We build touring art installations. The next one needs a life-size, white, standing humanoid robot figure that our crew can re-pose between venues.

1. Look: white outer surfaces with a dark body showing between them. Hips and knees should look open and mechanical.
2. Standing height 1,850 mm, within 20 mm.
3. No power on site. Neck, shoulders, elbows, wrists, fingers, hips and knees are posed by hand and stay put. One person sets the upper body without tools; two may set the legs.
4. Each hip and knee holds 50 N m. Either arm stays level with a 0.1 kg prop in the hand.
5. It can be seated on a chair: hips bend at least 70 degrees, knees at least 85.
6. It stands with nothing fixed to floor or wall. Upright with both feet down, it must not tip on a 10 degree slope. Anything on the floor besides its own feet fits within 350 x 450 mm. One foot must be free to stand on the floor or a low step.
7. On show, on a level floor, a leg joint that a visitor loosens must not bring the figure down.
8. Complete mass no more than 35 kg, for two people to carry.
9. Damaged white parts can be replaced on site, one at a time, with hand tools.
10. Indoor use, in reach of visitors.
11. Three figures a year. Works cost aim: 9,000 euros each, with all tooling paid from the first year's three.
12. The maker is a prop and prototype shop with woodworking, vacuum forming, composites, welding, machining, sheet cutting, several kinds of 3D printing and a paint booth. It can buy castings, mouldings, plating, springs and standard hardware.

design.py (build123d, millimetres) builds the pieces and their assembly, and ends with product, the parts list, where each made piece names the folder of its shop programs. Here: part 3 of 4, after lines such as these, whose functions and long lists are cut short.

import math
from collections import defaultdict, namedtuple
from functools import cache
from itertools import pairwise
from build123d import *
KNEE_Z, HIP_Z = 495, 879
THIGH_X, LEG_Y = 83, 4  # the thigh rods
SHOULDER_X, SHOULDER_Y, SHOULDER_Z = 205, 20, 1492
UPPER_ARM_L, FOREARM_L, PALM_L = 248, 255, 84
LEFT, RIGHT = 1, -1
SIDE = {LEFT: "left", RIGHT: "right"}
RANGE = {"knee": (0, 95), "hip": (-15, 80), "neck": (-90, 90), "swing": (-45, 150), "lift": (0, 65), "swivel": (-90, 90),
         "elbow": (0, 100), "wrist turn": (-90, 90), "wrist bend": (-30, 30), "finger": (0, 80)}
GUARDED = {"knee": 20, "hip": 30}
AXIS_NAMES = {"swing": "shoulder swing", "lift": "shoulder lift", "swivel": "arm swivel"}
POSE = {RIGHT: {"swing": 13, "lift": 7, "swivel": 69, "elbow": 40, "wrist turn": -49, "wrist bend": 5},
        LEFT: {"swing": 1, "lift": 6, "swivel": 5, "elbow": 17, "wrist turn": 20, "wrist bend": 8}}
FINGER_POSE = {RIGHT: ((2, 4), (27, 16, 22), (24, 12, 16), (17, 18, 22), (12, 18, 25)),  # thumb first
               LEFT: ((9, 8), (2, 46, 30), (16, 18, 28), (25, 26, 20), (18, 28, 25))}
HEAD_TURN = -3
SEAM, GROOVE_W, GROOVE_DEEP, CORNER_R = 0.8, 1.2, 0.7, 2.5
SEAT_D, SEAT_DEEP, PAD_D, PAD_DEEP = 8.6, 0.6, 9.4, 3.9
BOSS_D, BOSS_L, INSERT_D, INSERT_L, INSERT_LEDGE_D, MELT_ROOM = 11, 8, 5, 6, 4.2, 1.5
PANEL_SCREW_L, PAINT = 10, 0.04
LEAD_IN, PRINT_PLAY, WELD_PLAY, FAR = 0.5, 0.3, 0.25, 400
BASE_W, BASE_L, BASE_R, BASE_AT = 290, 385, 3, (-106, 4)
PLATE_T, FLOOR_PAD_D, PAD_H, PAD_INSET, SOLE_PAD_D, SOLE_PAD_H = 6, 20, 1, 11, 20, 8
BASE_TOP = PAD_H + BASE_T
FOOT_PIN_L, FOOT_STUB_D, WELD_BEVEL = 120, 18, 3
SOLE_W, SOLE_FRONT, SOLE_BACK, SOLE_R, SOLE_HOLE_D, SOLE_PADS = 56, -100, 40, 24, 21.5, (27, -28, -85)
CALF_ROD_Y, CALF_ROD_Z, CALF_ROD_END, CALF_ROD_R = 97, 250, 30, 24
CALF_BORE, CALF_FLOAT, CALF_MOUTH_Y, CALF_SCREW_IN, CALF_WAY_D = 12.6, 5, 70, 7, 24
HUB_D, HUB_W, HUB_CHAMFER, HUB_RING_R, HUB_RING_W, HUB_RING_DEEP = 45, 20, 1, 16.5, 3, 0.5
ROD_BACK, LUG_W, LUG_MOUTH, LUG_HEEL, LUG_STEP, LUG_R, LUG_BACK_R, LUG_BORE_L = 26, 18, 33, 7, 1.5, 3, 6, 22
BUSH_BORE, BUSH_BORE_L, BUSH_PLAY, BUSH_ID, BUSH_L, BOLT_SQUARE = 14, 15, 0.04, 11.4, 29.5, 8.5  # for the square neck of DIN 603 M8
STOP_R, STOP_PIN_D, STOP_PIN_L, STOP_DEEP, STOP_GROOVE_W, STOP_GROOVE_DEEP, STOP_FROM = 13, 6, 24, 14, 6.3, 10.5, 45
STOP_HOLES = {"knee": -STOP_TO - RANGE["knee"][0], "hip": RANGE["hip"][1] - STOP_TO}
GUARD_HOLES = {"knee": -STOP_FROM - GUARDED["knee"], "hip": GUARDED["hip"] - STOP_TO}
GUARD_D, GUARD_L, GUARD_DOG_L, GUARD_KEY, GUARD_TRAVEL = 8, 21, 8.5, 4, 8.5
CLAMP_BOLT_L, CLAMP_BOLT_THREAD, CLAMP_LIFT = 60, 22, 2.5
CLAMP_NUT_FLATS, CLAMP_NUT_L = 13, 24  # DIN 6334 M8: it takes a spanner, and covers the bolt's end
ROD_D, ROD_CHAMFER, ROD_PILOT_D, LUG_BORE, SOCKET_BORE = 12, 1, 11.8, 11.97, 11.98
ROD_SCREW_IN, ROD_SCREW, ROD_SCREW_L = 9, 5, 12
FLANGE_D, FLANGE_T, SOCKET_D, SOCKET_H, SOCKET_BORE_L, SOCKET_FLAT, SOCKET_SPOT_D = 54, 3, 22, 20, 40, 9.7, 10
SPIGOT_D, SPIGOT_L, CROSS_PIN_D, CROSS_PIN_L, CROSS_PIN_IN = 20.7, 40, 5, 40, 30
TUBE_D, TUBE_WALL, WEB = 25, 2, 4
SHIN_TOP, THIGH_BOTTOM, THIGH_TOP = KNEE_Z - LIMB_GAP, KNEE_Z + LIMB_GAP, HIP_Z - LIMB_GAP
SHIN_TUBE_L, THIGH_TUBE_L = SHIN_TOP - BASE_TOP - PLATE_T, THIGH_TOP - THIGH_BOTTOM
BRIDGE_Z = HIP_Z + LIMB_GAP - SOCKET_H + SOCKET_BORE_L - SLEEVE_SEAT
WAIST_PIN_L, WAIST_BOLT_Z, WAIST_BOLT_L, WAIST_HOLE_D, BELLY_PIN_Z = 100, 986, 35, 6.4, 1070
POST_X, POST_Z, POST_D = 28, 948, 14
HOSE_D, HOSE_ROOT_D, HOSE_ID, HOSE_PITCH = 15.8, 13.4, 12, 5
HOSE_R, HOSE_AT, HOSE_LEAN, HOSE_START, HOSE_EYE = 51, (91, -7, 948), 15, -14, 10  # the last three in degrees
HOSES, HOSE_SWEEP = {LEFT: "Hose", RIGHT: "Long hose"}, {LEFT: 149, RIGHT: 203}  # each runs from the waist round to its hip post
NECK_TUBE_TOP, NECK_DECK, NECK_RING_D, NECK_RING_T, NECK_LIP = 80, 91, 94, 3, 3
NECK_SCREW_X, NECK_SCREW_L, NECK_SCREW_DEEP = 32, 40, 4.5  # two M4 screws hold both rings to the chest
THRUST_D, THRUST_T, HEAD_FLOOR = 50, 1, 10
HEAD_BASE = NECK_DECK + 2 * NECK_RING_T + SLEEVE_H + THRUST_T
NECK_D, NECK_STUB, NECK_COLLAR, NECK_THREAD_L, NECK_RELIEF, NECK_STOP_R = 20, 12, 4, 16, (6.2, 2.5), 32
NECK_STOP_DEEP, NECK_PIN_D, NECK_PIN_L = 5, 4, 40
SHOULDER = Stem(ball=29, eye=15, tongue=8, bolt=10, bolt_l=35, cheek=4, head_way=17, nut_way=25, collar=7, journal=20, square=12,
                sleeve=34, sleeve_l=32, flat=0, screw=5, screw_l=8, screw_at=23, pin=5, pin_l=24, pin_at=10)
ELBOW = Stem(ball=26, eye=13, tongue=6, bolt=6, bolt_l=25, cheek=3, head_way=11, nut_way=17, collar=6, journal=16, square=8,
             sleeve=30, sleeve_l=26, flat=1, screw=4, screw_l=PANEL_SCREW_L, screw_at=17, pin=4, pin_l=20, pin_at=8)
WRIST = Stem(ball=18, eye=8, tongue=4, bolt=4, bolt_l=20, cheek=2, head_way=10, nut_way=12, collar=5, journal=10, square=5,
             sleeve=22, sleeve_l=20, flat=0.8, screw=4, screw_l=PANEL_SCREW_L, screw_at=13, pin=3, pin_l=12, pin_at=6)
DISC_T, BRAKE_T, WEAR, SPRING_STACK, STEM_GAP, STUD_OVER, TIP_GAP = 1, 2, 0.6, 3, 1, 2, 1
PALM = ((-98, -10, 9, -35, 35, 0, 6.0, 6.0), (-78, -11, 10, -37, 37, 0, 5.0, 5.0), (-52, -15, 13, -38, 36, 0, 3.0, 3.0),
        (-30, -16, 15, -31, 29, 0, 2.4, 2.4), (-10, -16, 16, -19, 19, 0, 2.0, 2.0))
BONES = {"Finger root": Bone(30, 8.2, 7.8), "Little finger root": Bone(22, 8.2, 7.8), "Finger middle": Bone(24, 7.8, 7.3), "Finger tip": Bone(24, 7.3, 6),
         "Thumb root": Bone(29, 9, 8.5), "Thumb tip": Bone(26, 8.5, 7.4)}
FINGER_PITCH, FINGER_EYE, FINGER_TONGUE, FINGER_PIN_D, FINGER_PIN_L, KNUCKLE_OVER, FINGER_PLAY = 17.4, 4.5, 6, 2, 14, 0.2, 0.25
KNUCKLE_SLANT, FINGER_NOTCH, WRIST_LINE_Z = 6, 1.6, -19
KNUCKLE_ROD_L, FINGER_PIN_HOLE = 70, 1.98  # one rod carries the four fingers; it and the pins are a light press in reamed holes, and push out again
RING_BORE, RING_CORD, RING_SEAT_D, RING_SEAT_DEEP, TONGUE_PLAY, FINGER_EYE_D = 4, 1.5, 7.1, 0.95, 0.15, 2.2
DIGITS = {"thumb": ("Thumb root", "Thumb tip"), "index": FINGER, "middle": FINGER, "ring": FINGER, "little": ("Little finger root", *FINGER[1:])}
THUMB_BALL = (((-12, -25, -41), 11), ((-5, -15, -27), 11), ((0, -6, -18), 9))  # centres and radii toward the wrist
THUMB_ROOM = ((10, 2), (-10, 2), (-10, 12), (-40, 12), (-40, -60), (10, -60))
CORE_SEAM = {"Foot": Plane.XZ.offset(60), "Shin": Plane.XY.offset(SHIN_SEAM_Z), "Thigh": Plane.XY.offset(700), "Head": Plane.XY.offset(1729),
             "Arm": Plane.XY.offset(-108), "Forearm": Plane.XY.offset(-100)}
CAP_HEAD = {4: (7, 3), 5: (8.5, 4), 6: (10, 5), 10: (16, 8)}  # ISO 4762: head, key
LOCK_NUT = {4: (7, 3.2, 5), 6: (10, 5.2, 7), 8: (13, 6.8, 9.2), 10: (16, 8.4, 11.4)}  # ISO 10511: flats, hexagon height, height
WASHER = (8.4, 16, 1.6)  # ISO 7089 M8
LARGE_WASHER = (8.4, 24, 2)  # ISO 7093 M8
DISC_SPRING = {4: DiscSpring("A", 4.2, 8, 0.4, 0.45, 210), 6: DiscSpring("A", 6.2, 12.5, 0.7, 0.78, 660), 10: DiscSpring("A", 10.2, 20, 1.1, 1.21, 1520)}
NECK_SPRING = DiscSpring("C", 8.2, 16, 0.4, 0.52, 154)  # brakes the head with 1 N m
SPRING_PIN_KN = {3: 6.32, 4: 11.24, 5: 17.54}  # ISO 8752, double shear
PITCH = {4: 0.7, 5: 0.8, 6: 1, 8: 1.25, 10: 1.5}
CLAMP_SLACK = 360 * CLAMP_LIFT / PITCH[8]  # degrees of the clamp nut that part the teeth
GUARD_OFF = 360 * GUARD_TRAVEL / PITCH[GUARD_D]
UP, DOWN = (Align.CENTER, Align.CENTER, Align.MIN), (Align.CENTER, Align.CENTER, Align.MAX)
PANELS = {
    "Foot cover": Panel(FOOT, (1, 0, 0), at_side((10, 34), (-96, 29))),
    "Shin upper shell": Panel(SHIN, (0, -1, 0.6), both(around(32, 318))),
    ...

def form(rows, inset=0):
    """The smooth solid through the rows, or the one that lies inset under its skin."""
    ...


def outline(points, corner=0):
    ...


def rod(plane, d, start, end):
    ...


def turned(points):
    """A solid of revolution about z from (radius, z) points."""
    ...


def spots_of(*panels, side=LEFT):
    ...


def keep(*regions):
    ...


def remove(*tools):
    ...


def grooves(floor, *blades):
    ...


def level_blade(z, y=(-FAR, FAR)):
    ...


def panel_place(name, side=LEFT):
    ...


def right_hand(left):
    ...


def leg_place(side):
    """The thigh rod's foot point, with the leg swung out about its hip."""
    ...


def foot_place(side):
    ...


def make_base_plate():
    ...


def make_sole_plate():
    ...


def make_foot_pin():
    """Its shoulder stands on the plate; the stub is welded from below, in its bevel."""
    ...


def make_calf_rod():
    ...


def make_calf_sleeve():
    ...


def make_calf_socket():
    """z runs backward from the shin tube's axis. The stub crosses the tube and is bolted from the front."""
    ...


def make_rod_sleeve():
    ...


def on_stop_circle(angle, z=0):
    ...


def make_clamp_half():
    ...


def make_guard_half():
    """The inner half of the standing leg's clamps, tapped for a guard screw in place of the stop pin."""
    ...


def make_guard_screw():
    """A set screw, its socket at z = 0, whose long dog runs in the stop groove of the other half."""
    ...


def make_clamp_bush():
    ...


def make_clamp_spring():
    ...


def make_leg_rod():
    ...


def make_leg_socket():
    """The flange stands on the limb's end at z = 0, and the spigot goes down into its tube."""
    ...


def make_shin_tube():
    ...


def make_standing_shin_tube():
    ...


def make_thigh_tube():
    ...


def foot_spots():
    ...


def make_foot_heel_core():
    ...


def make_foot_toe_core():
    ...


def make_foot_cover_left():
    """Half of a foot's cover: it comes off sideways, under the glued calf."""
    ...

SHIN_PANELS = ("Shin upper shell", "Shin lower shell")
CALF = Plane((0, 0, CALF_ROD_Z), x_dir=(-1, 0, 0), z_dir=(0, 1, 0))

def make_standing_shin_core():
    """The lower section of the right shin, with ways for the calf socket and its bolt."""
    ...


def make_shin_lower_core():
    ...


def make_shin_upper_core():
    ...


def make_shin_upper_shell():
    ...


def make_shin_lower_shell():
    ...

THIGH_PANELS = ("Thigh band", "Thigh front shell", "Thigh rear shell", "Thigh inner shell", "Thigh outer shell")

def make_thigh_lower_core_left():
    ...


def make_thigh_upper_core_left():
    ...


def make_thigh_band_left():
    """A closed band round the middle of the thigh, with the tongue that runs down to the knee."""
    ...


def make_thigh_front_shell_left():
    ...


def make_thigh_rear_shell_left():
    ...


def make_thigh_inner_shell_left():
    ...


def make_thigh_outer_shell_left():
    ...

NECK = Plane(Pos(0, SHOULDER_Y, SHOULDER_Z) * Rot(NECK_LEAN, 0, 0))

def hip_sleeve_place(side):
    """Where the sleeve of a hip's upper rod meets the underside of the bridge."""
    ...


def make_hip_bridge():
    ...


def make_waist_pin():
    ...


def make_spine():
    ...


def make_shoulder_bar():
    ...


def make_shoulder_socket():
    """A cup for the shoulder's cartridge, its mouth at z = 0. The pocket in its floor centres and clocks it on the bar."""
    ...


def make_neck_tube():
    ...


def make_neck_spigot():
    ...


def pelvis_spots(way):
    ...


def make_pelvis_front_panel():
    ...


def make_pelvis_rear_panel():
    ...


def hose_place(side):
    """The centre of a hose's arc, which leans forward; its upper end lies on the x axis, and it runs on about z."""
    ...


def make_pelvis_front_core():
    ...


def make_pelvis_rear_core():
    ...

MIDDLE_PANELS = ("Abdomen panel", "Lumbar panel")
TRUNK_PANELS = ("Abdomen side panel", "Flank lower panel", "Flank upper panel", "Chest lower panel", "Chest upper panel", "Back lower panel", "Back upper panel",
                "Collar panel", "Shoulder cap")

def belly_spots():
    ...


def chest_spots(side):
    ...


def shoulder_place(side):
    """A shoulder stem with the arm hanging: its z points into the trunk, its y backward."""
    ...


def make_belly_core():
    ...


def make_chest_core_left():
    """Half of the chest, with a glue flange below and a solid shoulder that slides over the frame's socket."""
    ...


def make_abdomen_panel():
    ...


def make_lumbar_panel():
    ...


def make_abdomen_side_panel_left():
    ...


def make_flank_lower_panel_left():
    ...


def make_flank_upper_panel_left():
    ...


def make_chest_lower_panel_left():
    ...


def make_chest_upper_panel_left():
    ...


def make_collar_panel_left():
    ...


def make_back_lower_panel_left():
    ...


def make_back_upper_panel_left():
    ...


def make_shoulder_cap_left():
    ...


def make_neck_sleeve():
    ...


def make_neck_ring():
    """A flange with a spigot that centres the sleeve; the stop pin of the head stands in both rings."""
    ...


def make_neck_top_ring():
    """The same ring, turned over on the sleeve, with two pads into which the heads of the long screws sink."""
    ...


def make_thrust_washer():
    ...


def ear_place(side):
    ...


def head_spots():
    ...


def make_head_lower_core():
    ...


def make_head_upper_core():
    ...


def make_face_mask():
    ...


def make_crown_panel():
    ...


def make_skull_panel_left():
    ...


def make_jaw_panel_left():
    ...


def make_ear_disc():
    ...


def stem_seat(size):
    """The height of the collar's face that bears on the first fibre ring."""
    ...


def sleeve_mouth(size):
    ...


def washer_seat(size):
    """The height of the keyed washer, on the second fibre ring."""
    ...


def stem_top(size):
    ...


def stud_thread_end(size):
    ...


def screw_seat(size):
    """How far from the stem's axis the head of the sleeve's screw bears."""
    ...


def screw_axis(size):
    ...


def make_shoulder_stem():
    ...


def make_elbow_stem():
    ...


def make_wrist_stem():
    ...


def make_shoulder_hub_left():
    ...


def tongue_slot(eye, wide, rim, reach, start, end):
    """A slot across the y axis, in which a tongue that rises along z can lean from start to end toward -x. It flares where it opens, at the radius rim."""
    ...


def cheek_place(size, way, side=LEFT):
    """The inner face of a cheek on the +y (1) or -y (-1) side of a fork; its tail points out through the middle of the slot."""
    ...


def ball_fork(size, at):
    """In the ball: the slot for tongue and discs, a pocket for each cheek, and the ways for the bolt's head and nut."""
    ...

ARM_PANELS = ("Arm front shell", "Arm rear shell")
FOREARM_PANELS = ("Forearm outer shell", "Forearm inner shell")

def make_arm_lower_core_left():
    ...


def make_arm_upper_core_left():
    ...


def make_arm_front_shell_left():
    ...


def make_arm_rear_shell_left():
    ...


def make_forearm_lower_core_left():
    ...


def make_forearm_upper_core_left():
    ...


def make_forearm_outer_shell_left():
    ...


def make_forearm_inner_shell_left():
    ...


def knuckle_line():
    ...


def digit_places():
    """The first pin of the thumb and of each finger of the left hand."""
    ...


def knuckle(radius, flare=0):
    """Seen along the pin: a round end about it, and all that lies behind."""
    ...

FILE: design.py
def finger_fork(at, radius):
    remove(at * Rot(180, 0, 0) * tongue_slot(FINGER_EYE, FINGER_TONGUE + 2 * TONGUE_PLAY, radius, 1.6 * radius, *RANGE["finger"]))
    remove(at * rod(Plane.XZ, FINGER_PIN_HOLE, -1.6 * radius, 1.6 * radius))


def bone(name):
    length, root, end = BONES[name]
    with BuildPart() as piece:
        if name.endswith("tip"):
            Cone(end, root, length, align=DOWN)
            fillet(piece.edges().sort_by(Axis.Z)[0], end - 1)
        else:
            Cone(end - (root - end) * 2 * end / length, root, length + 2 * end, align=DOWN)
            keep(Pos(0, 0, -length) * knuckle(end, FAR / 8))
            finger_fork(Pos(0, 0, -length), end)
        with BuildSketch(Plane.XZ):  # room for the knuckle before it, cut back further on the palm's side
            Circle(root + KNUCKLE_OVER + FINGER_PLAY)
            Polygon((-2 * root, 1), (-2 * root, -1.4 * root), (2 * root, -0.2 * root), (2 * root, 1), align=None)
        extrude(amount=2 * root, both=True, mode=Mode.SUBTRACT)
        with BuildSketch(Plane.XZ):
            Circle(FINGER_EYE)
            Rectangle(2 * FINGER_EYE, root + 2, align=(Align.CENTER, Align.MAX))
            Circle(FINGER_EYE_D / 2, mode=Mode.SUBTRACT)
        extrude(amount=FINGER_TONGUE / 2, both=True)
        remove(rod(Plane.XZ.offset(FINGER_TONGUE / 2), RING_SEAT_D, -RING_SEAT_DEEP, 0))
    return piece.part


def make_finger_root():
    return bone("Finger root")


def make_little_finger_root():
    return bone("Little finger root")


def make_finger_middle():
    return bone("Finger middle")


def make_finger_tip():
    return bone("Finger tip")


def make_thumb_root():
    return bone("Thumb root")


def make_thumb_tip():
    return bone("Thumb tip")


@cache
def make_palm_left():
    thumb, *fingers = digit_places()
    thumb_r, finger_r = BONES["Thumb root"].root, BONES["Finger root"].root
    with BuildPart() as palm:
        add(form(PALM))
        keep(knuckle_line() * knuckle(finger_r, FAR / 4))
        with BuildSketch(Plane(knuckle_line() * Plane.YZ.location)) as webs:  # a notch between each two fingers
            with GridLocations(FINGER_PITCH, 0, 3, 1):
                SlotCenterPoint((0, -finger_r), (0, FINGER_NOTCH), FINGER_NOTCH)
        extrude(amount=2 * finger_r, both=True, mode=Mode.SUBTRACT)
        grooves(form(PALM, GROOVE_DEEP), level_blade(WRIST_LINE_Z))
        Sphere(WRIST.ball)
        remove(thumb * Solid.extrude(Plane.XZ.offset(thumb_r + 1) * outline(THUMB_ROOM, CORNER_R), (0, 2 * thumb_r + 2, 0)))
        ball = [Wire.make_circle(r, Plane(thumb).offset(z)) for r, z in ((thumb_r - 0.6, -thumb_r - 1), (thumb_r - 0.2, 0))]
        ball += [Wire.make_circle(r, Plane(at, Plane(thumb).x_dir, Plane(thumb).z_dir)) for at, r in THUMB_BALL]
        add(Solid.make_loft(ball) & thumb * knuckle(thumb_r, FAR / 2))
        finger_fork(thumb, thumb_r)
        for at in fingers:
            finger_fork(at, finger_r)
        remove(knuckle_line() * rod(Plane.XZ, FINGER_EYE_D, -1.5 * FINGER_PITCH, 1.5 * FINGER_PITCH))  # only the two outer cheeks grip the rod
        ball_fork(WRIST, Pos())
    return palm.part


# ---------------------------------------------------------------- the right side
def make_foot_cover_right():
    return right_hand(make_foot_cover_left())


def make_thigh_lower_core_right():
    return right_hand(make_thigh_lower_core_left())


def make_thigh_upper_core_right():
    return right_hand(make_thigh_upper_core_left())


def make_thigh_band_right():
    return right_hand(make_thigh_band_left())


def make_thigh_front_shell_right():
    return right_hand(make_thigh_front_shell_left())


def make_thigh_rear_shell_right():
    return right_hand(make_thigh_rear_shell_left())


def make_thigh_inner_shell_right():
    return right_hand(make_thigh_inner_shell_left())


def make_thigh_outer_shell_right():
    return right_hand(make_thigh_outer_shell_left())


def make_chest_core_right():
    return right_hand(make_chest_core_left())


def make_abdomen_side_panel_right():
    return right_hand(make_abdomen_side_panel_left())


def make_flank_lower_panel_right():
    return right_hand(make_flank_lower_panel_left())


def make_flank_upper_panel_right():
    return right_hand(make_flank_upper_panel_left())


def make_chest_lower_panel_right():
    return right_hand(make_chest_lower_panel_left())


def make_chest_upper_panel_right():
    return right_hand(make_chest_upper_panel_left())


def make_collar_panel_right():
    return right_hand(make_collar_panel_left())


def make_back_lower_panel_right():
    return right_hand(make_back_lower_panel_left())


def make_back_upper_panel_right():
    return right_hand(make_back_upper_panel_left())


def make_shoulder_cap_right():
    return right_hand(make_shoulder_cap_left())


def make_skull_panel_right():
    return right_hand(make_skull_panel_left())


def make_jaw_panel_right():
    return right_hand(make_jaw_panel_left())


def make_shoulder_hub_right():
    return right_hand(make_shoulder_hub_left())


def make_arm_lower_core_right():
    return right_hand(make_arm_lower_core_left())


def make_arm_upper_core_right():
    return right_hand(make_arm_upper_core_left())


def make_arm_front_shell_right():
    return right_hand(make_arm_front_shell_left())


def make_arm_rear_shell_right():
    return right_hand(make_arm_rear_shell_left())


def make_forearm_lower_core_right():
    return right_hand(make_forearm_lower_core_left())


def make_forearm_upper_core_right():
    return right_hand(make_forearm_upper_core_left())


def make_forearm_outer_shell_right():
    return right_hand(make_forearm_outer_shell_left())


def make_forearm_inner_shell_right():
    return right_hand(make_forearm_inner_shell_left())


def make_palm_right():
    return right_hand(make_palm_left())


# ---------------------------------------------------------------- bought parts
def plain_ring(bore, outside, high):
    with BuildPart() as piece:
        Cylinder(outside / 2, high, align=UP)
        Hole(bore / 2)
    return piece.part


def key_socket(top, flats, deep):
    with BuildSketch(Plane.XY.offset(top), mode=Mode.PRIVATE) as hexagon:
        RegularPolygon(flats / 2, 6, major_radius=False)
    extrude(hexagon.sketch, amount=-deep, mode=Mode.SUBTRACT)


def make_dowel(d, length):  # ISO 2338, ISO 8734
    with BuildPart() as pin:
        Cylinder(d / 2, length, align=UP)
        chamfer(pin.edges().filter_by(GeomType.CIRCLE), 0.1 * d)
    return pin.part


def make_insert():
    with BuildPart() as insert:
        Cylinder(INSERT_D / 2, INSERT_L, align=DOWN)
        Hole(4 / 2)
    return insert.part


def make_pad(d, high):
    with BuildPart() as pad:
        Cone(0.42 * d, d / 2, high, align=DOWN)
    return pad.part


def make_panel_screw():  # ISO 7380 M4
    with BuildPart() as screw:
        with BuildSketch(Plane.XZ):
            with BuildLine():
                Polyline((1.55, 2.2), (0, 2.2), (0, -PANEL_SCREW_L), (2, -PANEL_SCREW_L), (2, 0), (3.8, 0), (3.8, 0.35))
                RadiusArc((3.8, 0.35), (1.55, 2.2), -4.4)
            make_face()
        revolve(axis=Axis.Z)
        key_socket(2.2, 2.5, 1.3)
    return screw.part


def make_cap_screw(d, length):  # ISO 4762
    with BuildPart() as screw:
        Cylinder(CAP_HEAD[d][0] / 2, d, align=UP)
        Cylinder(d / 2, length, align=DOWN)
        key_socket(d, CAP_HEAD[d][1], d / 2)
    return screw.part


def make_o_ring():
    with BuildPart() as o_ring:
        Torus((RING_BORE + RING_CORD) / 2, RING_CORD / 2)
    return o_ring.part

def make_lock_nut(d):
    flats, hexagon, high = LOCK_NUT[d]
    with BuildPart() as nut:
        with BuildSketch():
            RegularPolygon(flats / 2, 6, major_radius=False)
        extrude(amount=hexagon)
        Cylinder(0.45 * flats, high, align=UP)
        Hole(d / 2)
    return nut.part


def make_disc_spring(size):
    _, bore, outside, thick, high, _ = size
    with BuildPart() as disc:
        add(turned(((outside / 2, 0), (outside / 2, thick), (bore / 2, high), (bore / 2, high - thick))))
    return disc.part


def make_spring_pin(d, length):  # ISO 8752, as fitted
    with BuildPart() as pin:
        Cylinder(d / 2, length, align=DOWN)
        chamfer(pin.edges().filter_by(GeomType.CIRCLE), 0.1 * d)
        Hole(0.3 * d)
        with Locations((0, -d / 2, 0)):
            Box(0.12 * d, d, 2 * length, mode=Mode.SUBTRACT)
    return pin.part


def make_clamp_bolt():  # DIN 603 M8
    with BuildPart() as bolt:
        with BuildSketch(Plane.XZ):
            with BuildLine():
                Polyline((0, 4.5), (0, -CLAMP_BOLT_L), (3.6, -CLAMP_BOLT_L), (3.6, 0), (10, 0), (10, 0.5))
                RadiusArc((10, 0.5), (0, 4.5), -14.5)
            make_face()
        revolve(axis=Axis.Z)
        Box(8, 8, 5, align=DOWN)
        add(rod(Plane.XY, 8, -CLAMP_BOLT_L, CLAMP_BOLT_THREAD - CLAMP_BOLT_L))
    return bolt.part


def make_clamp_nut():  # DIN 6334 M8
    with BuildPart() as nut:
        with BuildSketch():
            RegularPolygon(CLAMP_NUT_FLATS / 2, 6, major_radius=False)
        extrude(amount=CLAMP_NUT_L)
        Hole(8 / 2)
    return nut.part


def make_drum_screw(length):
    with BuildPart() as screw:
        with BuildSketch():
            RectangleRounded(5.5, 5.5, 0.5)
        extrude(amount=8)
        Cylinder(9 / 2, 1.5, align=UP)
        Cylinder(ROD_SCREW / 2, length, align=DOWN)
    return screw.part


def make_hose(side):
    """Corrugated conduit, NW 12, bent about z."""
    section = Plane((HOSE_R, 0, 0), x_dir=(0, 0, 1), z_dir=(0, 1, 0))
    step = math.degrees(HOSE_PITCH / HOSE_R)
    with BuildPart() as hose:
        with BuildSketch(section):
            Circle(HOSE_ROOT_D / 2)
        revolve(axis=Axis.Z, revolution_arc=HOSE_SWEEP[side])
        with Locations(*(Rot(0, 0, (k + 0.5) * step) * section.location for k in range(int(HOSE_SWEEP[side] / step)))):
            Cylinder(HOSE_D / 2, 0.6 * HOSE_PITCH)
        with BuildSketch(section):
            Circle(HOSE_ID / 2)
        revolve(axis=Axis.Z, revolution_arc=HOSE_SWEEP[side], mode=Mode.SUBTRACT)
    return hose.part


# ---------------------------------------------------------------- assembly: each copy with its link, its step and what holds it
PLACES, LINKS = defaultdict(list), defaultdict(list)
JOINS, JOINTS, STOPS, SPRINGS = [], [], [], []
FLIP = Rot(180, 0, 0)
X, Y, Z = Vector(1, 0, 0), Vector(0, 1, 0), Vector(0, 0, 1)


def heading(at, way):
    return list((at * Pos(Vector(way).normalized())).position - at.position)


def facing(origin, way):
    return Plane(origin, z_dir=way).location


def fit(steps, piece, link, at, way=Z, travel=30, path=(), **joined):
    """Puts in one copy, which comes from way, or back along a path, in its own coordinates; joined: the kind of join and the copies it is made with."""
    PLACES[piece].append(at)
    name = f"{piece}-{len(PLACES[piece])}"
    LINKS[link].append(name)
    way_in = {"path": [list(Vector(heading(at, move)) * move.length) for move in path]} if path else {"from": heading(at, way), "travel": travel}
    steps.append({"put": [name], **way_in} if steps else {"put": [name]})
    JOINS.extend([name, other, kind] for kind, others in joined.items() for other in others)
    return name


def bring(steps, name, group, way, travel):
    steps += [{"group": name, "steps": group}, {"put": [f"@{name}"], "from": list(way), "travel": travel} if steps else {"put": [f"@{name}"]}]


def room_for(joint):
    """What is moved out of the way before a joint goes through its whole range."""
    side, first = LEFT if joint.startswith("left") else RIGHT, {}
    if joint.endswith("swivel"):
        first[f"{SIDE[side]} elbow"] = -POSE[side]["elbow"]
    elif joint.startswith("right"):
        first["right arm swivel"] = -POSE[RIGHT]["swivel"]
    if joint.endswith("swing"):
        first[f"{SIDE[side]} shoulder lift"] = 5
    if "index" in joint:
        first[f"{SIDE[side]} thumb 1"] = 65
    if joint.endswith("index 1"):
        first[f"{SIDE[side]} index 2"] = -FINGER_POSE[side][1][1]
    return first


def hinge(name, on, moves, at, axis, span, pose, brake, stops):
    ends = [end - pose for end in span]
    JOINTS.append({"name": name, "type": "hinge", "on": on, "moves": moves, "at": list(at.position), "axis": heading(at, axis), "range": ends, "holds_by": brake})
    if first := room_for(name):
        JOINTS[-1]["after"] = first
    STOPS.extend({"joint": name, "at": end, "between": stops} for end in ends)


def set_inserts(steps, link, at, places, how="press"):
    """Sets an insert at each place of the core that was put in last."""
    core = steps[-1]["put"]
    for spot in places:
        fit(steps, "Insert", link, at * spot.offset(-PAD_DEEP).location, travel=12, **{how: core})


def fit_core(steps, name, link, at, places, side=None, sections=("lower", "upper"), first=None, **joined):
    """Bonds the inserts into the two sections of a resin core, and glues the second to the first."""
    copies = []
    for word, way in zip(sections, (-1, 1)):
        piece = f"{name} {word} core {SIDE[side]}" if side else f"{name} {word} core"
        copies.append(fit(steps, piece if copies else first or piece, link, at, CORE_SEAM[name].z_dir, **({"glue": copies} if copies else joined)))
        set_inserts(steps, link, at, beside_seam(name, places, way), "glue")
    return copies


def beside_seam(name, places, way):
    return [spot for spot in places if way * CORE_SEAM[name].to_local_coords(spot.origin).Z > 0]


def screw_on(steps, piece, link, at, way, places, travel=120, turn=Location()):
    fit(steps, piece, link, at * turn, heading(turn.inverse(), way), travel)
    for spot in places:
        fit(steps, "Panel screw", link, at * spot.offset(PAINT - SEAT_DEEP).location, travel=16)


def clad(steps, link, at, panels, side=None):
    """Screws panels on; with a side they are the handed ones."""
    for panel in panels:
        x, y, z = PANELS[panel].way
        piece, hand = (f"{panel} {SIDE[side]}", side) if side else (panel, LEFT)
        screw_on(steps, piece, link, at, (hand * x, y, z), spots_of(panel, side=hand), 180, panel_place(panel, hand))


def clamp_place(side, joint):
    """The lower half of a clamp; the upper one is the same piece turned over."""
    x, z = {"knee": (-HUB_W / 2, KNEE_Z), "hip": (HUB_W / 2, HIP_Z)}[joint]
    return leg_place(side) * Plane((x, -ROD_BACK, z), x_dir=Y, z_dir=X).location


def fit_clamp_half(steps, link, side, joint, upper, socket, screw):
    """A rod is pressed into its socket and the clamp half onto the rod, each down to the floor of its bore; then come the screws and what the half carries."""
    at, guarded = clamp_place(side, joint) * (FLIP if upper else Pos()), upper and side == RIGHT
    bar = fit(steps, "Leg rod", link, at * Plane((ROD_BACK, LUG_BORE_L - LUG_MOUTH, -HUB_W / 2), x_dir=Z, z_dir=-Y).location, -Z, SOCKET_BORE_L + 10, press=[socket])
    fit(steps, "Rod screw", link, screw, travel=14)
    half = fit(steps, "Guard half" if guarded else "Clamp half", link, at, Y, 50, press=[bar])
    fit(steps, "Rod screw", link, at * Pos(ROD_BACK, ROD_SCREW_IN - LUG_MOUTH, LUG_STEP - HUB_W) * FLIP, travel=14)
    if guarded:
        name, seat = f"{SIDE[side]} {joint} guard", at * on_stop_circle(GUARD_HOLES[joint], GUARD_TRAVEL - HUB_W) * FLIP
        pin = fit(steps, "Guard screw", name, seat)
        JOINTS.append({"name": name, "type": "screw", "on": link, "moves": name, "at": list(seat.position), "axis": heading(seat, Z),
                       "pitch": PITCH[GUARD_D], "range": [0, GUARD_OFF]})
    else:
        pin = fit(steps, "Stop pin", link, at * on_stop_circle(STOP_HOLES[joint], -STOP_DEEP), press=[half])
    if upper:
        return link, half, pin
    fit(steps, "Clamp bush", link, at * Pos(0, 0, -BUSH_BORE_L), glue=[half])  # set in retaining compound; its free end is greased
    return link, half, pin, fit(steps, "Clamp spring", link, at * Pos(0, 0, -BUSH_BORE_L), travel=40)


def fit_post(steps, link, side, joint, upper, at, tube, front):
    """Socket, rod and clamp half are joined on the press, then bonded and pinned into the limb's tube."""
    post = []
    socket = fit(post, "Leg socket", link, at, glue=[tube])
    parts = fit_clamp_half(post, link, side, joint, upper, socket, socket_screw(at, SOCKET_H))
    bring(steps, f"{link} {joint} post", post, heading(at, Z), SPIGOT_L + 50)
    fit(steps, "Cross pin", link, at * facing(front * (CROSS_PIN_L / 2) - Z * CROSS_PIN_IN, front), travel=110, press=[socket, tube])
    return parts


def clamps(slack, *sides):
    """The hip and knee clamps of those sides, slackened (1) or tight (0)."""
    return {f"{SIDE[side]} {name}": slack * value for side in sides
            for name, value in (("hip nut", CLAMP_SLACK), ("hip.slide", CLAMP_LIFT), ("knee nut", CLAMP_SLACK), ("knee.slide", -CLAMP_LIFT))}


def close_clamp(steps, side, joint, lower, upper):
    """The bolt's square neck keys it in the inner half, the long hex nut is outside. Slackened, the spring parts the teeth."""
    name, at = f"{SIDE[side]} {joint}", clamp_place(side, joint)
    outward = at * (Pos() if side == LEFT else FLIP)
    inner, outer = (lower, upper) if side == LEFT else (upper, lower)
    fixed, moved = (upper, lower) if side == LEFT else (lower, upper)
    # The square neck is bedded in epoxy, so that the bolt stays in when the nut is off
    fit(steps, "Clamp bolt", inner[0], outward * Pos(0, 0, -HUB_W) * FLIP, travel=CLAMP_BOLT_L + 2, glue=[inner[1]])
    washer = fit(steps, "Washer M8", outer[0], outward * Pos(0, 0, HUB_W), travel=22)
    nut = fit(steps, "Clamp nut", f"{name} nut", outward * Pos(0, 0, HUB_W + WASHER[2]), travel=20)
    turn = side * (1 if joint == "knee" else -1)
    JOINTS.append({"name": name, "type": "turn-slide", "on": fixed[0], "moves": moved[0], "at": list(at.position), "axis": heading(at, Z * turn),
                   "range": {"turn": list(RANGE[joint]), "slide": sorted((0, -side * turn * CLAMP_LIFT))},
                   "after": {f"{name} nut": CLAMP_SLACK, f"{name}.slide": -side * turn * CLAMP_LIFT}, "holds_by": [lower[1], upper[1]]})
    # the free foot is first lifted off the floor
    JOINTS[-1]["after"] |= clamps(1, LEFT) | {f"{other}.turn": angle for other, angle in (("left hip", 40), ("left knee", 90)) if other != name}
    if side == RIGHT:
        JOINTS[-1]["after"][f"{name} guard"] = GUARD_OFF
    JOINTS.append({"name": f"{name} nut", "type": "screw", "on": inner[0], "moves": f"{name} nut", "at": list(at.position), "axis": heading(outward, Z),
                   "pitch": PITCH[8], "range": [0, 360 * math.ceil((CLAMP_BOLT_L - 2 * HUB_W) / PITCH[8])], "comes_out": True})
    STOPS.extend({"joint": f"{name}.turn", "at": end, "between": [lower[2], upper[1]]} for end in RANGE[joint])
    SPRINGS.append({"copy": lower[3], "from": [lower[0], list((at * Pos(0, 0, -BUSH_BORE_L)).position)],
                    "to": [upper[0], list((at * Pos(0, 0, BUSH_BORE_L)).position)]})


def socket_screw(at, z, wall=-X):
    return at * facing(wall * SOCKET_FLAT + Z * (z - ROD_SCREW_IN), wall)


def calf_screw(at, mouth):
    """Its tip pinches the calf rod."""
    return at * facing(Z * (mouth - CALF_SCREW_IN) - X * (ROD_D / 2 + ROD_SCREW_L), -X)


def build_shin(side):
    link, steps, foot, core = "stand" if side == RIGHT else "left shin", [], [], []
    at, sole = leg_place(side) * Pos(-HUB_W, 0, 0), foot_place(side)
    plate = fit(steps, "Sole plate", link, sole * Pos(0, 0, BASE_TOP))
    tube = fit(steps, "Standing shin tube" if side == RIGHT else "Shin tube", link, at * Pos(0, 0, BASE_TOP + PLATE_T), weld=[plate])  # TIG fillet, as all welds here
    heel, _ = fit_core(foot, "Foot", link, sole, foot_spots(), sections=("heel", "toe"), glue=[plate])
    bring(steps, f"{SIDE[side]} foot", foot, heading(at, Z), SHIN_TOP)
    fit_core(core, "Shin", link, at, spots_of(*SHIN_PANELS), first="Standing shin core" if side == RIGHT else None, glue=[heel, tube])
    bring(steps, f"{SIDE[side]} calf", core, heading(at, Z), SHIN_TOP)
    knee = fit_post(steps, link, side, "knee", False, at * Pos(0, 0, SHIN_TOP), tube, -Y)
    if side == RIGHT:
        fit(steps, "Calf socket", link, at * CALF.location, travel=90)
        fit(steps, "Calf bolt", link, at * facing((0, -TUBE_D / 2, CALF_ROD_Z), -Y), travel=70)
        fit(steps, "Calf rod", link, at * Pos(0, CALF_ROD_Y, BASE_TOP), Y, 80)
        fit(steps, "Rod screw", link, calf_screw(at * CALF.location, CALF_MOUTH_Y))
    else:
        for y in SOLE_PADS:
            fit(steps, "Sole pad", link, sole * Pos(0, y, BASE_TOP), -Z, glue=[plate])
    clad(steps, link, at, SHIN_PANELS)
    for half in SIDE:
        clad(steps, link, sole, ["Foot cover"], half)
    return steps, knee


def build_thigh(side):
    link, steps, at = f"{SIDE[side]} thigh", [], leg_place(side)
    core = fit_core(steps, "Thigh", link, at, spots_of(*THIGH_PANELS, side=side), side)
    tube = fit(steps, "Thigh tube", link, at * Pos(0, 0, THIGH_BOTTOM), travel=THIGH_TUBE_L + 10, glue=core)
    hip = fit_post(steps, link, side, "hip", False, at * Pos(0, 0, THIGH_TOP), tube, -Y)
    knee = fit_post(steps, link, side, "knee", True, at * Pos(0, 0, THIGH_BOTTOM) * FLIP, tube, Y)
    clad(steps, link, at, THIGH_PANELS, side)
    return steps, knee, hip


def build_bridge():
    steps, sleeves = [], {side: hip_sleeve_place(side) * Rot(0, 0, 90 - 90 * side) * FLIP for side in SIDE}
    bridge = fit(steps, "Hip bridge", "trunk", Pos(0, 0, BRIDGE_Z))
    fit(steps, "Waist pin", "trunk", Pos(0, SHOULDER_Y, BRIDGE_Z), weld=[bridge])  # welded from below
    copies = {side: fit(steps, "Hip sleeve", "trunk", at, weld=[bridge]) for side, at in sleeves.items()}
    return steps, {side: fit_clamp_half(steps, "trunk", side, "hip", True, copies[side], socket_screw(at, SOCKET_BORE_L)) for side, at in sleeves.items()}


def hook_in(steps, name, group, way):
    """A part of the left leg comes from that way, and then sideways into its clamp."""
    steps += [{"group": name, "steps": group}, {"put": [f"@{name}"], "path": [list(Vector(heading(leg_place(LEFT), -X)) * BUSH_L), list(way * FAR / 2)]}]


def build_legs(steps):
    base_at, calf = Pos(*BASE_AT, PAD_H), leg_place(RIGHT) * Pos(-HUB_W, CALF_ROD_Y, BASE_TOP) * Rot(0, 0, 180)
    base = fit(steps, "Base plate", "stand", base_at)
    fit(steps, "Calf sleeve", "stand", calf, weld=[base])
    fit(steps, "Foot pin", "stand", foot_place(RIGHT) * Pos(0, 0, BASE_TOP), weld=[base])
    for corner in GridLocations(BASE_W - 2 * PAD_INSET, BASE_L - 2 * PAD_INSET, 2, 2):
        fit(steps, "Floor pad", "stand", base_at * corner, -Z, glue=[base])
    shin, knee_lower = build_shin(RIGHT)
    bring(steps, "right shin", shin, Z, FOOT_PIN_L + 10)
    fit(steps, "Rod screw", "stand", calf_screw(calf, SOCKET_BORE_L))
    thigh, knee_upper, standing_hip = build_thigh(RIGHT)
    bring(steps, "right thigh", thigh, X, 100)
    close_clamp(steps, RIGHT, "knee", knee_lower, knee_upper)
    bridge, hip_upper = build_bridge()
    (thigh, knee_upper, hip_lower), (shin, knee_lower) = build_thigh(LEFT), build_shin(LEFT)
    hook_in(bridge, "left thigh", thigh, -Z)
    close_clamp(bridge, LEFT, "hip", hip_lower, hip_upper[LEFT])
    hook_in(bridge, "left shin", shin, -Y)
    close_clamp(bridge, LEFT, "knee", knee_lower, knee_upper)
    bring(steps, "hip bridge", bridge, X, 100)
    close_clamp(steps, RIGHT, "hip", standing_hip, hip_upper[RIGHT])


def build_trunk(steps):
    frame, belly, sockets = [], [], {}
    # The frame is welded flat on the table against stops; the neck tube lies on a wedge
    bar = fit(frame, "Shoulder bar", "trunk", Pos(0, SHOULDER_Y, SHOULDER_Z))
    spine = fit(frame, "Spine", "trunk", Pos(0, SHOULDER_Y, BRIDGE_Z + PLATE_T), -Z, weld=[bar])
    for side in SIDE:
        sockets[side] = fit(frame, "Shoulder socket", "trunk", shoulder_place(side) * Pos(0, 0, sleeve_mouth(SHOULDER)), -Z, weld=[bar])
    tube = fit(frame, "Neck tube", "trunk", NECK.location, weld=[bar])
    fit(frame, "Neck spigot", "trunk", NECK.offset(NECK_TUBE_TOP).location, weld=[tube])
    fit(frame, "Cross pin", "trunk", facing((CROSS_PIN_L / 2, SHOULDER_Y, BELLY_PIN_Z), X), travel=CROSS_PIN_L, press=[spine])
    cores = [fit(belly, "Belly core", "trunk", Pos(), glue=[spine])]
    set_inserts(belly, "trunk", Pos(), belly_spots())
    bring(frame, "belly", belly, -Z, FAR)
    bring(steps, "frame", frame, Z, FOOT_PIN_L + 10)
    fit(steps, "Waist bolt", "trunk", facing((0, SHOULDER_Y - TUBE_D / 2, WAIST_BOLT_Z), -Y), travel=40)
    fit(steps, "Lock nut M6", "trunk", facing((0, SHOULDER_Y + TUBE_D / 2, WAIST_BOLT_Z), Y))

    at, rear, front = Pos(0, LEG_Y, 0), [], []
    rear_core = fit(rear, "Pelvis rear core", "trunk", at)
    set_inserts(rear, "trunk", at, pelvis_spots(1) + [Plane((side * POST_X, -PAD_DEEP, POST_Z), z_dir=-Y) for side in SIDE])
    hoses = []
    for side, piece in HOSES.items():  # each is fed along its arc into its eye
        arc = at * hose_place(side)
        hoses.append(fit(rear, piece, "trunk", arc, -side * Z, 40, glue=[rear_core]))
        rear[-1]["turn"] = {"at": list(arc.position), "axis": heading(arc, -Z), "angle": 2 * HOSE_EYE}
    bring(steps, "pelvis rear", rear, Y, 80)
    fit(front, "Pelvis front core", "trunk", at, glue=hoses)
    set_inserts(front, "trunk", at, pelvis_spots(-1))
    bring(steps, "pelvis front", front, -Y, 80)
    for side in SIDE:
        fit(steps, "Panel screw", "trunk", at * facing((side * POST_X, -WEB, POST_Z), -Y), travel=60)
    screw_on(steps, "Pelvis front panel", "trunk", at, -Y, pelvis_spots(-1))
    screw_on(steps, "Pelvis rear panel", "trunk", at, Y, pelvis_spots(1))

    for side in SIDE:
        chest = []
        cores.append(fit(chest, f"Chest core {SIDE[side]}", "trunk", Pos(), glue=[sockets[side], *cores]))
        set_inserts(chest, "trunk", Pos(), chest_spots(side))
        bring(steps, f"{SIDE[side]} chest", chest, side * X, SHOULDER_X)


def build_head(steps):
    def up_the_neck(high):
        return NECK.offset(high).location

    fit(steps, "Neck ring", "trunk", up_the_neck(NECK_DECK), travel=80)
    fit(steps, "Neck sleeve", "trunk", up_the_neck(NECK_DECK + NECK_RING_T), travel=80)
    upper = fit(steps, "Neck top ring", "trunk", up_the_neck(HEAD_BASE - THRUST_T) * Rot(0, 180, 0), -Z, 80)
    # The pin is glued into the upper ring only, and slides out of the lower one with it
    pin = fit(steps, "Neck pin", "trunk", up_the_neck(HEAD_BASE + NECK_STOP_DEEP - 1 - NECK_PIN_L) * Pos(0, NECK_STOP_R, 0), travel=50, glue=[upper])
    for side in SIDE:
        fit(steps, "Neck screw", "trunk", up_the_neck(HEAD_BASE - THRUST_T - NECK_SCREW_DEEP) * Pos(side * NECK_SCREW_X, 0, 0), travel=NECK_SCREW_L + 10)
    washer = fit(steps, "Thrust washer", "trunk", up_the_neck(HEAD_BASE - THRUST_T), travel=40)
    head, dome, at = [], [], NECK.location * Rot(0, 0, HEAD_TURN) * NECK.location.inverse()
    core = fit(head, "Head lower core", "head", at)
    set_inserts(head, "head", at, beside_seam("Head", head_spots(), -1), "glue")
    bring(steps, "head core", head, NECK.z_dir, 60)
    high = HEAD_BASE + HEAD_FLOOR
    for piece, thick in (("Large washer M8", LARGE_WASHER[2]), ("Neck spring", NECK_SPRING.high), ("Lock nut M8", 0)):
        fit(steps, piece, "trunk", up_the_neck(high), travel=240)
        high += thick
    fit(dome, "Head upper core", "head", at, glue=[core])
    set_inserts(dome, "head", at, beside_seam("Head", head_spots(), 1), "glue")
    bring(steps, "head dome", dome, heading(at, Z), 60)
    clad(steps, "head", at, ["Face mask"])
    for side in SIDE:
        clad(steps, "head", at, ["Skull panel", "Jaw panel"], side)
        screw_on(steps, "Ear disc", "head", at * ear_place(side).location, Z, [Plane.XY.offset(WEB + SEAT_DEEP)])
    clad(steps, "head", at, ["Crown panel"])
    hinge("neck turn", "trunk", "head", up_the_neck(HEAD_BASE + HEAD_FLOOR / 2), Z, RANGE["neck"], HEAD_TURN, [washer, core], [pin, core])


def fit_sprung_nut(steps, size, link, at):
    """Disc springs in series, the first with its rim on the face at, and the lock nut."""
    high, travel = DISC_SPRING[size.bolt].high, size.bolt_l + size.ball
    for k in range(SPRING_STACK):
        place, way = (Pos(0, 0, (k + 1) * high) * FLIP, -Z) if k % 2 else (Pos(0, 0, k * high), Z)
        fit(steps, f"Disc spring M{size.bolt}", link, at * place, way, travel)
    fit(steps, f"Lock nut M{size.bolt}", link, at * Pos(0, 0, SPRING_STACK * high), travel=travel)


def build_cartridge(name, size, parent, link, seat, at, sleeve_piece):
    """A stem with its friction discs, and on it the rings, sleeve, stop pin, keyed washer, springs and nut."""
    steps, travel = [], stem_top(size)
    piece = fit(steps, f"{name} stem", link, at)
    discs = [fit(steps, f"{name} friction disc", link, at * facing(way * (size.tongue / 2), way), glue=[piece]) for way in (Y, -Y)]
    brake = fit(steps, f"{name} friction ring", link, at * Pos(0, 0, stem_seat(size)), travel=travel)
    sleeve = fit(steps, sleeve_piece, parent, seat * Pos(0, 0, sleeve_mouth(size)), travel=travel)
    tip = Plane((0, -size.journal / 2 - size.pin - 1, sleeve_mouth(size) + size.pin_at), x_dir=Z, z_dir=-Y)  # its slot lies in the line of the load
    pin = fit(steps, f"Spring pin {size.pin}", link, at * tip.location, press=[piece])
    fit(steps, f"{name} friction ring", link, at * Pos(0, 0, washer_seat(size) - BRAKE_T), travel=travel)
    fit(steps, f"{name} keyed washer", link, at * Pos(0, 0, washer_seat(size)), travel=travel)
    fit_sprung_nut(steps, size, link, at * Pos(0, 0, washer_seat(size) + size.cheek))
    return steps, (piece, pin, sleeve, brake, discs[0])


def fit_sleeve_screw(steps, piece, size, link, seat):
    fit(steps, piece, link, seat * screw_axis(size).offset(screw_seat(size)).location, travel=80)


def fit_cheeks(steps, name, size, link, at, side, ball):
    """Each cheek goes in through the slot and then sideways into its pocket. Gives the one that floats."""
    path = (-Z * (size.cheek + LEAD_IN), X * 2 * size.ball)
    fit(steps, f"{name} cheek", link, at * cheek_place(size, -1, side), path=path, glue=[ball])
    return fit(steps, f"{name} cheek", link, at * cheek_place(size, 1, side), path=path)


def fit_pivot_bolt(steps, size, link, at):
    outside = size.tongue / 2 + DISC_T + size.cheek
    fit(steps, f"Bolt M{size.bolt}", link, at * facing(-Y * outside, -Y), travel=size.bolt_l + size.ball)
    fit_sprung_nut(steps, size, link, at * facing(Y * outside, Y))


def build_hand(side, at):
    def handed_place(place):
        origin, x_dir, z_dir = (Vector(side * v.X, v.Y, v.Z) for v in (place.position, place.x_axis.direction, place.z_axis.direction))
        return at * Plane(origin, x_dir, z_dir).location

    def pin_in(steps, piece, length, link, pivot, fork):
        fit(steps, piece, link, pivot * facing(-side * Y * (length / 2), side * Y), travel=KNUCKLE_ROD_L + 10, press=[fork])

    steps, hand = [], f"{SIDE[side]} hand"
    palm = fit(steps, f"Palm {SIDE[side]}", hand, at)
    cheek = fit_cheeks(steps, "Wrist", WRIST, hand, at, side, palm)
    for (digit, bones), first, angles in zip(DIGITS.items(), map(handed_place, digit_places()), FINGER_POSE[side]):
        finger, pivot, parent, fork = [], first, hand, palm
        for k, (piece, angle) in enumerate(zip(bones, angles), 1):
            link, pivot = f"{SIDE[side]} {digit} {k}", pivot * Rot(0, angle, 0)
            ringed = []
            tongue = fit(ringed, piece, link, pivot)
            brake = fit(ringed, "Finger brake ring", link, pivot * facing(-Y * (FINGER_TONGUE + TONGUE_PLAY - RING_SEAT_DEEP) / 2, -Y), travel=10)
            bring(finger, link, ringed, heading(pivot, -Z), 20)
            if k > 1:
                pin_in(finger, "Finger pin", FINGER_PIN_L, parent, pivot, fork)
            hinge(link, parent, link, pivot, Y, RANGE["finger"], angle, [brake, fork], [fork, tongue])
            pivot, parent, fork = pivot * Pos(0, 0, -BONES[piece].length), link, tongue
        bring(steps, f"{SIDE[side]} {digit}", finger, heading(first * Rot(0, angles[0], 0), -Z), 20)
        if digit == "thumb":
            pin_in(steps, "Finger pin", FINGER_PIN_L, hand, first, palm)
    pin_in(steps, "Knuckle rod", KNUCKLE_ROD_L, hand, handed_place(knuckle_line()), palm)
    return steps, palm, cheek


def arm_places(side):
    pose = POSE[side]
    swung = Pos(side * SHOULDER_X, SHOULDER_Y, SHOULDER_Z) * Rot(-pose["swing"], 0, 0)
    upper = swung * Rot(0, -side * pose["lift"], 0)
    swivelled = upper * Pos(0, 0, -UPPER_ARM_L) * Rot(0, 0, -side * pose["swivel"])
    fore = swivelled * Rot(-pose["elbow"], 0, 0)
    wrist = fore * Pos(0, 0, -FOREARM_L) * Rot(0, 0, -side * pose["wrist turn"])
    return swung * Rot(0, -side * 90, 0), upper, swivelled * Rot(0, 0, side * 90), fore, wrist, wrist * Rot(0, side * pose["wrist bend"], 0)


def build_arm(steps, side):
    word, arm, forearm = SIDE[side], [], []
    shoulder_at, upper_at, elbow_at, fore_at, wrist_at, hand_at = arm_places(side)
    shoulder, upper, elbow, fore, wrist, hand = (f"{word} {link}" for link in ("shoulder stem", "upper arm", "elbow stem", "forearm", "wrist stem", "hand"))

    def two_axes(turn, turn_axis, bend, bend_axis, size, links, at, parts, cheek, ball):
        piece, pin, sleeve, brake, disc = parts
        bearing = at * Pos(0, 0, sleeve_mouth(size) + size.sleeve_l / 2)
        hinge(f"{word} {AXIS_NAMES.get(turn, turn)}", *links[:2], bearing, turn_axis, RANGE[turn], POSE[side][turn], [brake, sleeve], [pin, sleeve])
        hinge(f"{word} {AXIS_NAMES.get(bend, bend)}", *links[1:], at, bend_axis, RANGE[bend], POSE[side][bend], [disc, cheek], [piece, ball])

    _, elbow_ball = fit_core(forearm, "Forearm", fore, fore_at, spots_of(*FOREARM_PANELS, side=side), side)
    elbow_cheek = fit_cheeks(forearm, "Elbow", ELBOW, fore, fore_at * Rot(0, 0, side * 90), side, elbow_ball)
    seat = fore_at * Pos(0, 0, -FOREARM_L)
    cartridge, wrist_parts = build_cartridge("Wrist", WRIST, fore, wrist, seat, wrist_at, "Wrist sleeve")
    bring(forearm, wrist, cartridge, heading(wrist_at, -Z), 70)
    fit_sleeve_screw(forearm, "Panel screw", WRIST, fore, seat)
    clad(forearm, fore, fore_at, FOREARM_PANELS, side)
    fingers, palm, wrist_cheek = build_hand(side, hand_at)
    bring(forearm, hand, fingers, heading(wrist_at, -Z), 40)
    fit_pivot_bolt(forearm, WRIST, hand, wrist_at)

    _, shoulder_ball = fit_core(arm, "Arm", upper, upper_at, spots_of(*ARM_PANELS, side=side), side)
    shoulder_cheek = fit_cheeks(arm, "Shoulder", SHOULDER, upper, upper_at, side, shoulder_ball)
    seat = upper_at * Pos(0, 0, -UPPER_ARM_L) * Rot(0, 0, side * 90)
    cartridge, elbow_parts = build_cartridge("Elbow", ELBOW, upper, elbow, seat, elbow_at, "Elbow sleeve")
    bring(arm, elbow, cartridge, heading(elbow_at, -Z), 80)
    fit_sleeve_screw(arm, "Panel screw", ELBOW, upper, seat)
    bring(arm, fore, forearm, heading(elbow_at, -Z), 60)
    fit_pivot_bolt(arm, ELBOW, fore, elbow_at)

    cartridge, shoulder_parts = build_cartridge("Shoulder", SHOULDER, "trunk", shoulder, shoulder_place(side), shoulder_at, f"Shoulder hub {word}")
    bring(arm, shoulder, cartridge, heading(shoulder_at, Z), 60)
    fit_pivot_bolt(arm, SHOULDER, upper, shoulder_at)
    clad(arm, upper, upper_at, ARM_PANELS, side)
    bring(steps, f"{word} arm", arm, side * X, 110)
    fit_sleeve_screw(steps, "Hub screw", SHOULDER, "trunk", shoulder_place(side))

    two_axes("swing", side * Z, "lift", -side * Y, SHOULDER, ("trunk", shoulder, upper), shoulder_at, shoulder_parts, shoulder_cheek, shoulder_ball)
    two_axes("swivel", -side * Z, "elbow", side * Y, ELBOW, (upper, elbow, fore), elbow_at, elbow_parts, elbow_cheek, elbow_ball)
    two_axes("wrist turn", -side * Z, "wrist bend", side * Y, WRIST, (fore, wrist, hand), wrist_at, wrist_parts, wrist_cheek, palm)


def build_figure():
    steps = []
    build_legs(steps)
    build_trunk(steps)
    clad(steps, "trunk", Pos(), MIDDLE_PANELS)
    for side in SIDE:
        clad(steps, "trunk", Pos(), TRUNK_PANELS[:-3], side)
        build_arm(steps, side)
        clad(steps, "trunk", Pos(), TRUNK_PANELS[-3:], side)
    build_head(steps)
    return steps


def from_the_stand(link="stand"):
    """The joints in the order of the tree."""
    return [each for joint in JOINTS if joint["on"] == link for each in (joint, *from_the_stand(joint["moves"]))]


def placed(piece, shape):
    return [at * shape for at in PLACES[piece]]


def handed(*names):
    return [f"{name} {word}" for name in names for word in SIDE.values()]


def made(material, finish, *names, **more):
    return {name: {"folder": name.lower().replace(" ", "_"), "material": material, "finish": finish, **more} for name in names}


def thread(d, start, end, male=False):
    return {"male": male, "d": d, "pitch": PITCH[d], "from": list(start), "to": list(end)}


def rod_threads(*heights):
    return [thread(ROD_SCREW, (-ROD_D / 2, 0, z), (ROD_D / 2, 0, z)) for z in heights]


def calf_thread(mouth):
    return thread(ROD_SCREW, (-SOCKET_D / 2, 0, mouth - CALF_SCREW_IN), (-CALF_BORE / 2, 0, mouth - CALF_SCREW_IN))


def sleeve_threads(size):
    return [thread(size.screw, (0, size.sleeve / 2 - size.flat, size.screw_at), (0, size.journal / 2, size.screw_at))]


def pivot_pieces(name, size):
    stud = thread(size.bolt, (0, 0, stud_thread_end(size)), (0, 0, stem_top(size)), male=True)
    return {**made("aluminium 7075-T6", "aluminium", f"{name} stem", threads=[stud]),
            **made("phenolic laminate", "black plastic", f"{name} friction disc", f"{name} friction ring"),
            **made("stainless steel 304", "stainless steel", f"{name} keyed washer", f"{name} cheek")}


def spring_pin(d, length):
    return {"bought": f"slotted spring pin ISO 8752 {d} x {length}, heavy duty, {SPRING_PIN_KN[d]} kN", "material": "spring steel", "finish": "blackened steel"}


def disc_spring(size):
    return {"bought": f"disc spring DIN 2093 {size.series} {size.outside} x {size.bore} x {size.thick}, fitted at {size.high} mm for {size.newtons} N",
            "material": "spring steel", "finish": "blackened steel"}


def arm_to(side, *angles):
    """Sets the six axes of an arm, from the shoulder out, to angles counted from hanging straight."""
    return {f"{SIDE[side]} {AXIS_NAMES.get(axis, axis)}": angle - drawn for (axis, drawn), angle in zip(POSE[side].items(), angles)}


def fingers_to(side, curl):
    return {f"{SIDE[side]} {digit} {k}": curl - drawn for digit, angles in zip(DIGITS, FINGER_POSE[side]) for k, drawn in enumerate(angles, 1) if digit != "thumb"}


def legs_to(knee, hip):
    """Bends both legs alike, so that both feet stay down."""
    return {f"{word} {joint}.turn": angle for word in SIDE.values() for joint, angle in (("knee", knee), ("hip", hip))}


def posing():
    """A helper holds the trunk while the clamps are slack."""
    moves = [
        (0.8, {"neck turn": -35, **arm_to(RIGHT, 20, 12, 0, 60, 0, 0), **arm_to(LEFT, 30, 15, 0, 50, 20, 0)}),
        (1.2, {"neck turn": 40, **arm_to(LEFT, 100, 40, -25, 85, -80, -20), **fingers_to(LEFT, 0)}),
        (0.6, {**arm_to(LEFT, 100, 40, 20, 85, -80, 20), **clamps(1, *SIDE)}),
        (1.4, {"neck turn": -20, **legs_to(**GUARDED), **arm_to(LEFT, -30, 12, 0, 60, 0, 0), **fingers_to(LEFT, 40),
               **arm_to(RIGHT, 65, 20, 10, 45, 70, -20), **fingers_to(RIGHT, 5)}),
        (0.5, clamps(0, *SIDE)),
        (0.5, {**clamps(1, *SIDE), **fingers_to(RIGHT, 40)}),
        (1.2, {"neck turn": 0, **legs_to(0, 0), **arm_to(LEFT, *POSE[LEFT].values()), **arm_to(RIGHT, 20, 10, 30, 45, -20, 5)}),
    ]
    moves.append((0.8, {name: 0 for _, move in moves for name in move}))
    return [{"move": move, "seconds": seconds} for seconds, move in moves]


if __name__ == "__main__":
    order = build_figure()
    assembly = Compound(children=[
        *placed("Base plate", make_base_plate()),  # Base plate
        *placed("Sole plate", make_sole_plate()),  # Sole plate
        *placed("Foot pin", make_foot_pin()),  # Foot pin
        *placed("Calf rod", make_calf_rod()),  # Calf rod
        *placed("Calf sleeve", make_calf_sleeve()),  # Calf sleeve
        *placed("Calf socket", make_calf_socket()),  # Calf socket
        *placed("Hip sleeve", make_rod_sleeve()),  # Hip sleeve
        *placed("Clamp half", make_clamp_half()),  # Clamp half
        *placed("Guard half", make_guard_half()),  # Guard half
        *placed("Guard screw", make_guard_screw()),  # Guard screw
        *placed("Clamp bush", make_clamp_bush()),  # Clamp bush
        *placed("Clamp spring", make_clamp_spring()),  # Clamp spring
        *placed("Leg rod", make_leg_rod()),  # Leg rod
        *placed("Leg socket", make_leg_socket()),  # Leg socket
        *placed("Shin tube", make_shin_tube()),  # Shin tube
        *placed("Standing shin tube", make_standing_shin_tube()),  # Standing shin tube
        *placed("Thigh tube", make_thigh_tube()),  # Thigh tube

        *placed("Foot heel core", make_foot_heel_core()),  # Foot heel core
        *placed("Foot toe core", make_foot_toe_core()),  # Foot toe core
        *placed("Foot cover left", make_foot_cover_left()),  # Foot cover left
        *placed("Foot cover right", make_foot_cover_right()),  # Foot cover right
        *placed("Shin lower core", make_shin_lower_core()),  # Shin lower core
        *placed("Standing shin core", make_standing_shin_core()),  # Standing shin core
        *placed("Shin upper core", make_shin_upper_core()),  # Shin upper core
        *placed("Shin upper shell", make_shin_upper_shell()),  # Shin upper shell
        *placed("Shin lower shell", make_shin_lower_shell()),  # Shin lower shell
        *placed("Thigh lower core left", make_thigh_lower_core_left()),  # Thigh lower core left
        *placed("Thigh lower core right", make_thigh_lower_core_right()),  # Thigh lower core right
        *placed("Thigh upper core left", make_thigh_upper_core_left()),  # Thigh upper core left
        *placed("Thigh upper core right", make_thigh_upper_core_right()),  # Thigh upper core right
        *placed("Thigh band left", make_thigh_band_left()),  # Thigh band left
        *placed("Thigh band right", make_thigh_band_right()),  # Thigh band right
        *placed("Thigh front shell left", make_thigh_front_shell_left()),  # Thigh front shell left
        *placed("Thigh front shell right", make_thigh_front_shell_right()),  # Thigh front shell right
        *placed("Thigh rear shell left", make_thigh_rear_shell_left()),  # Thigh rear shell left
        *placed("Thigh rear shell right", make_thigh_rear_shell_right()),  # Thigh rear shell right
        *placed("Thigh inner shell left", make_thigh_inner_shell_left()),  # Thigh inner shell left
        *placed("Thigh inner shell right", make_thigh_inner_shell_right()),  # Thigh inner shell right
        *placed("Thigh outer shell left", make_thigh_outer_shell_left()),  # Thigh outer shell left
        *placed("Thigh outer shell right", make_thigh_outer_shell_right()),  # Thigh outer shell right
        *placed("Hip bridge", make_hip_bridge()),  # Hip bridge
        *placed("Waist pin", make_waist_pin()),  # Waist pin
        *placed("Spine", make_spine()),  # Spine
        *placed("Shoulder bar", make_shoulder_bar()),  # Shoulder bar
        *placed("Shoulder socket", make_shoulder_socket()),  # Shoulder socket
        *placed("Neck tube", make_neck_tube()),  # Neck tube
        *placed("Neck spigot", make_neck_spigot()),  # Neck spigot
        *placed("Pelvis front panel", make_pelvis_front_panel()),  # Pelvis front panel
        *placed("Pelvis rear panel", make_pelvis_rear_panel()),  # Pelvis rear panel
        *placed("Pelvis front core", make_pelvis_front_core()),  # Pelvis front core
        *placed("Pelvis rear core", make_pelvis_rear_core()),  # Pelvis rear core
        *placed("Belly core", make_belly_core()),  # Belly core
        *placed("Chest core left", make_chest_core_left()),  # Chest core left
        *placed("Chest core right", make_chest_core_right()),  # Chest core right
        *placed("Abdomen panel", make_abdomen_panel()),  # Abdomen panel
        *placed("Lumbar panel", make_lumbar_panel()),  # Lumbar panel
        *placed("Abdomen side panel left", make_abdomen_side_panel_left()),  # Abdomen side panel left
        *placed("Abdomen side panel right", make_abdomen_side_panel_right()),  # Abdomen side panel right
        *placed("Flank lower panel left", make_flank_lower_panel_left()),  # Flank lower panel left
        *placed("Flank lower panel right", make_flank_lower_panel_right()),  # Flank lower panel right
        *placed("Flank upper panel left", make_flank_upper_panel_left()),  # Flank upper panel left
        *placed("Flank upper panel right", make_flank_upper_panel_right()),  # Flank upper panel right
        *placed("Chest lower panel left", make_chest_lower_panel_left()),  # Chest lower panel left
        *placed("Chest lower panel right", make_chest_lower_panel_right()),  # Chest lower panel right
        *placed("Chest upper panel left", make_chest_upper_panel_left()),  # Chest upper panel left
        *placed("Chest upper panel right", make_chest_upper_panel_right()),  # Chest upper panel right
        *placed("Collar panel left", make_collar_panel_left()),  # Collar panel left
        *placed("Collar panel right", make_collar_panel_right()),  # Collar panel right
        *placed("Back lower panel left", make_back_lower_panel_left()),  # Back lower panel left
        *placed("Back lower panel right", make_back_lower_panel_right()),  # Back lower panel right
        *placed("Back upper panel left", make_back_upper_panel_left()),  # Back upper panel left
        *placed("Back upper panel right", make_back_upper_panel_right()),  # Back upper panel right
        *placed("Shoulder cap left", make_shoulder_cap_left()),  # Shoulder cap left
        *placed("Shoulder cap right", make_shoulder_cap_right()),  # Shoulder cap right
        *placed("Neck sleeve", make_neck_sleeve()),  # Neck sleeve
        *placed("Neck ring", make_neck_ring()),  # Neck ring
        *placed("Neck top ring", make_neck_top_ring()),  # Neck top ring
        *placed("Thrust washer", make_thrust_washer()),  # Thrust washer
        *placed("Head lower core", make_head_lower_core()),  # Head lower core
        *placed("Head upper core", make_head_upper_core()),  # Head upper core
        *placed("Face mask", make_face_mask()),  # Face mask
        *placed("Crown panel", make_crown_panel()),  # Crown panel
        *placed("Skull panel left", make_skull_panel_left()),  # Skull panel left
        *placed("Skull panel right", make_skull_panel_right()),  # Skull panel right
        *placed("Jaw panel left", make_jaw_panel_left()),  # Jaw panel left
        *placed("Jaw panel right", make_jaw_panel_right()),  # Jaw panel right
        *placed("Ear disc", make_ear_disc()),  # Ear disc
        *placed("Shoulder stem", make_shoulder_stem()),  # Shoulder stem
        *placed("Elbow stem", make_elbow_stem()),  # Elbow stem
        *placed("Wrist stem", make_wrist_stem()),  # Wrist stem
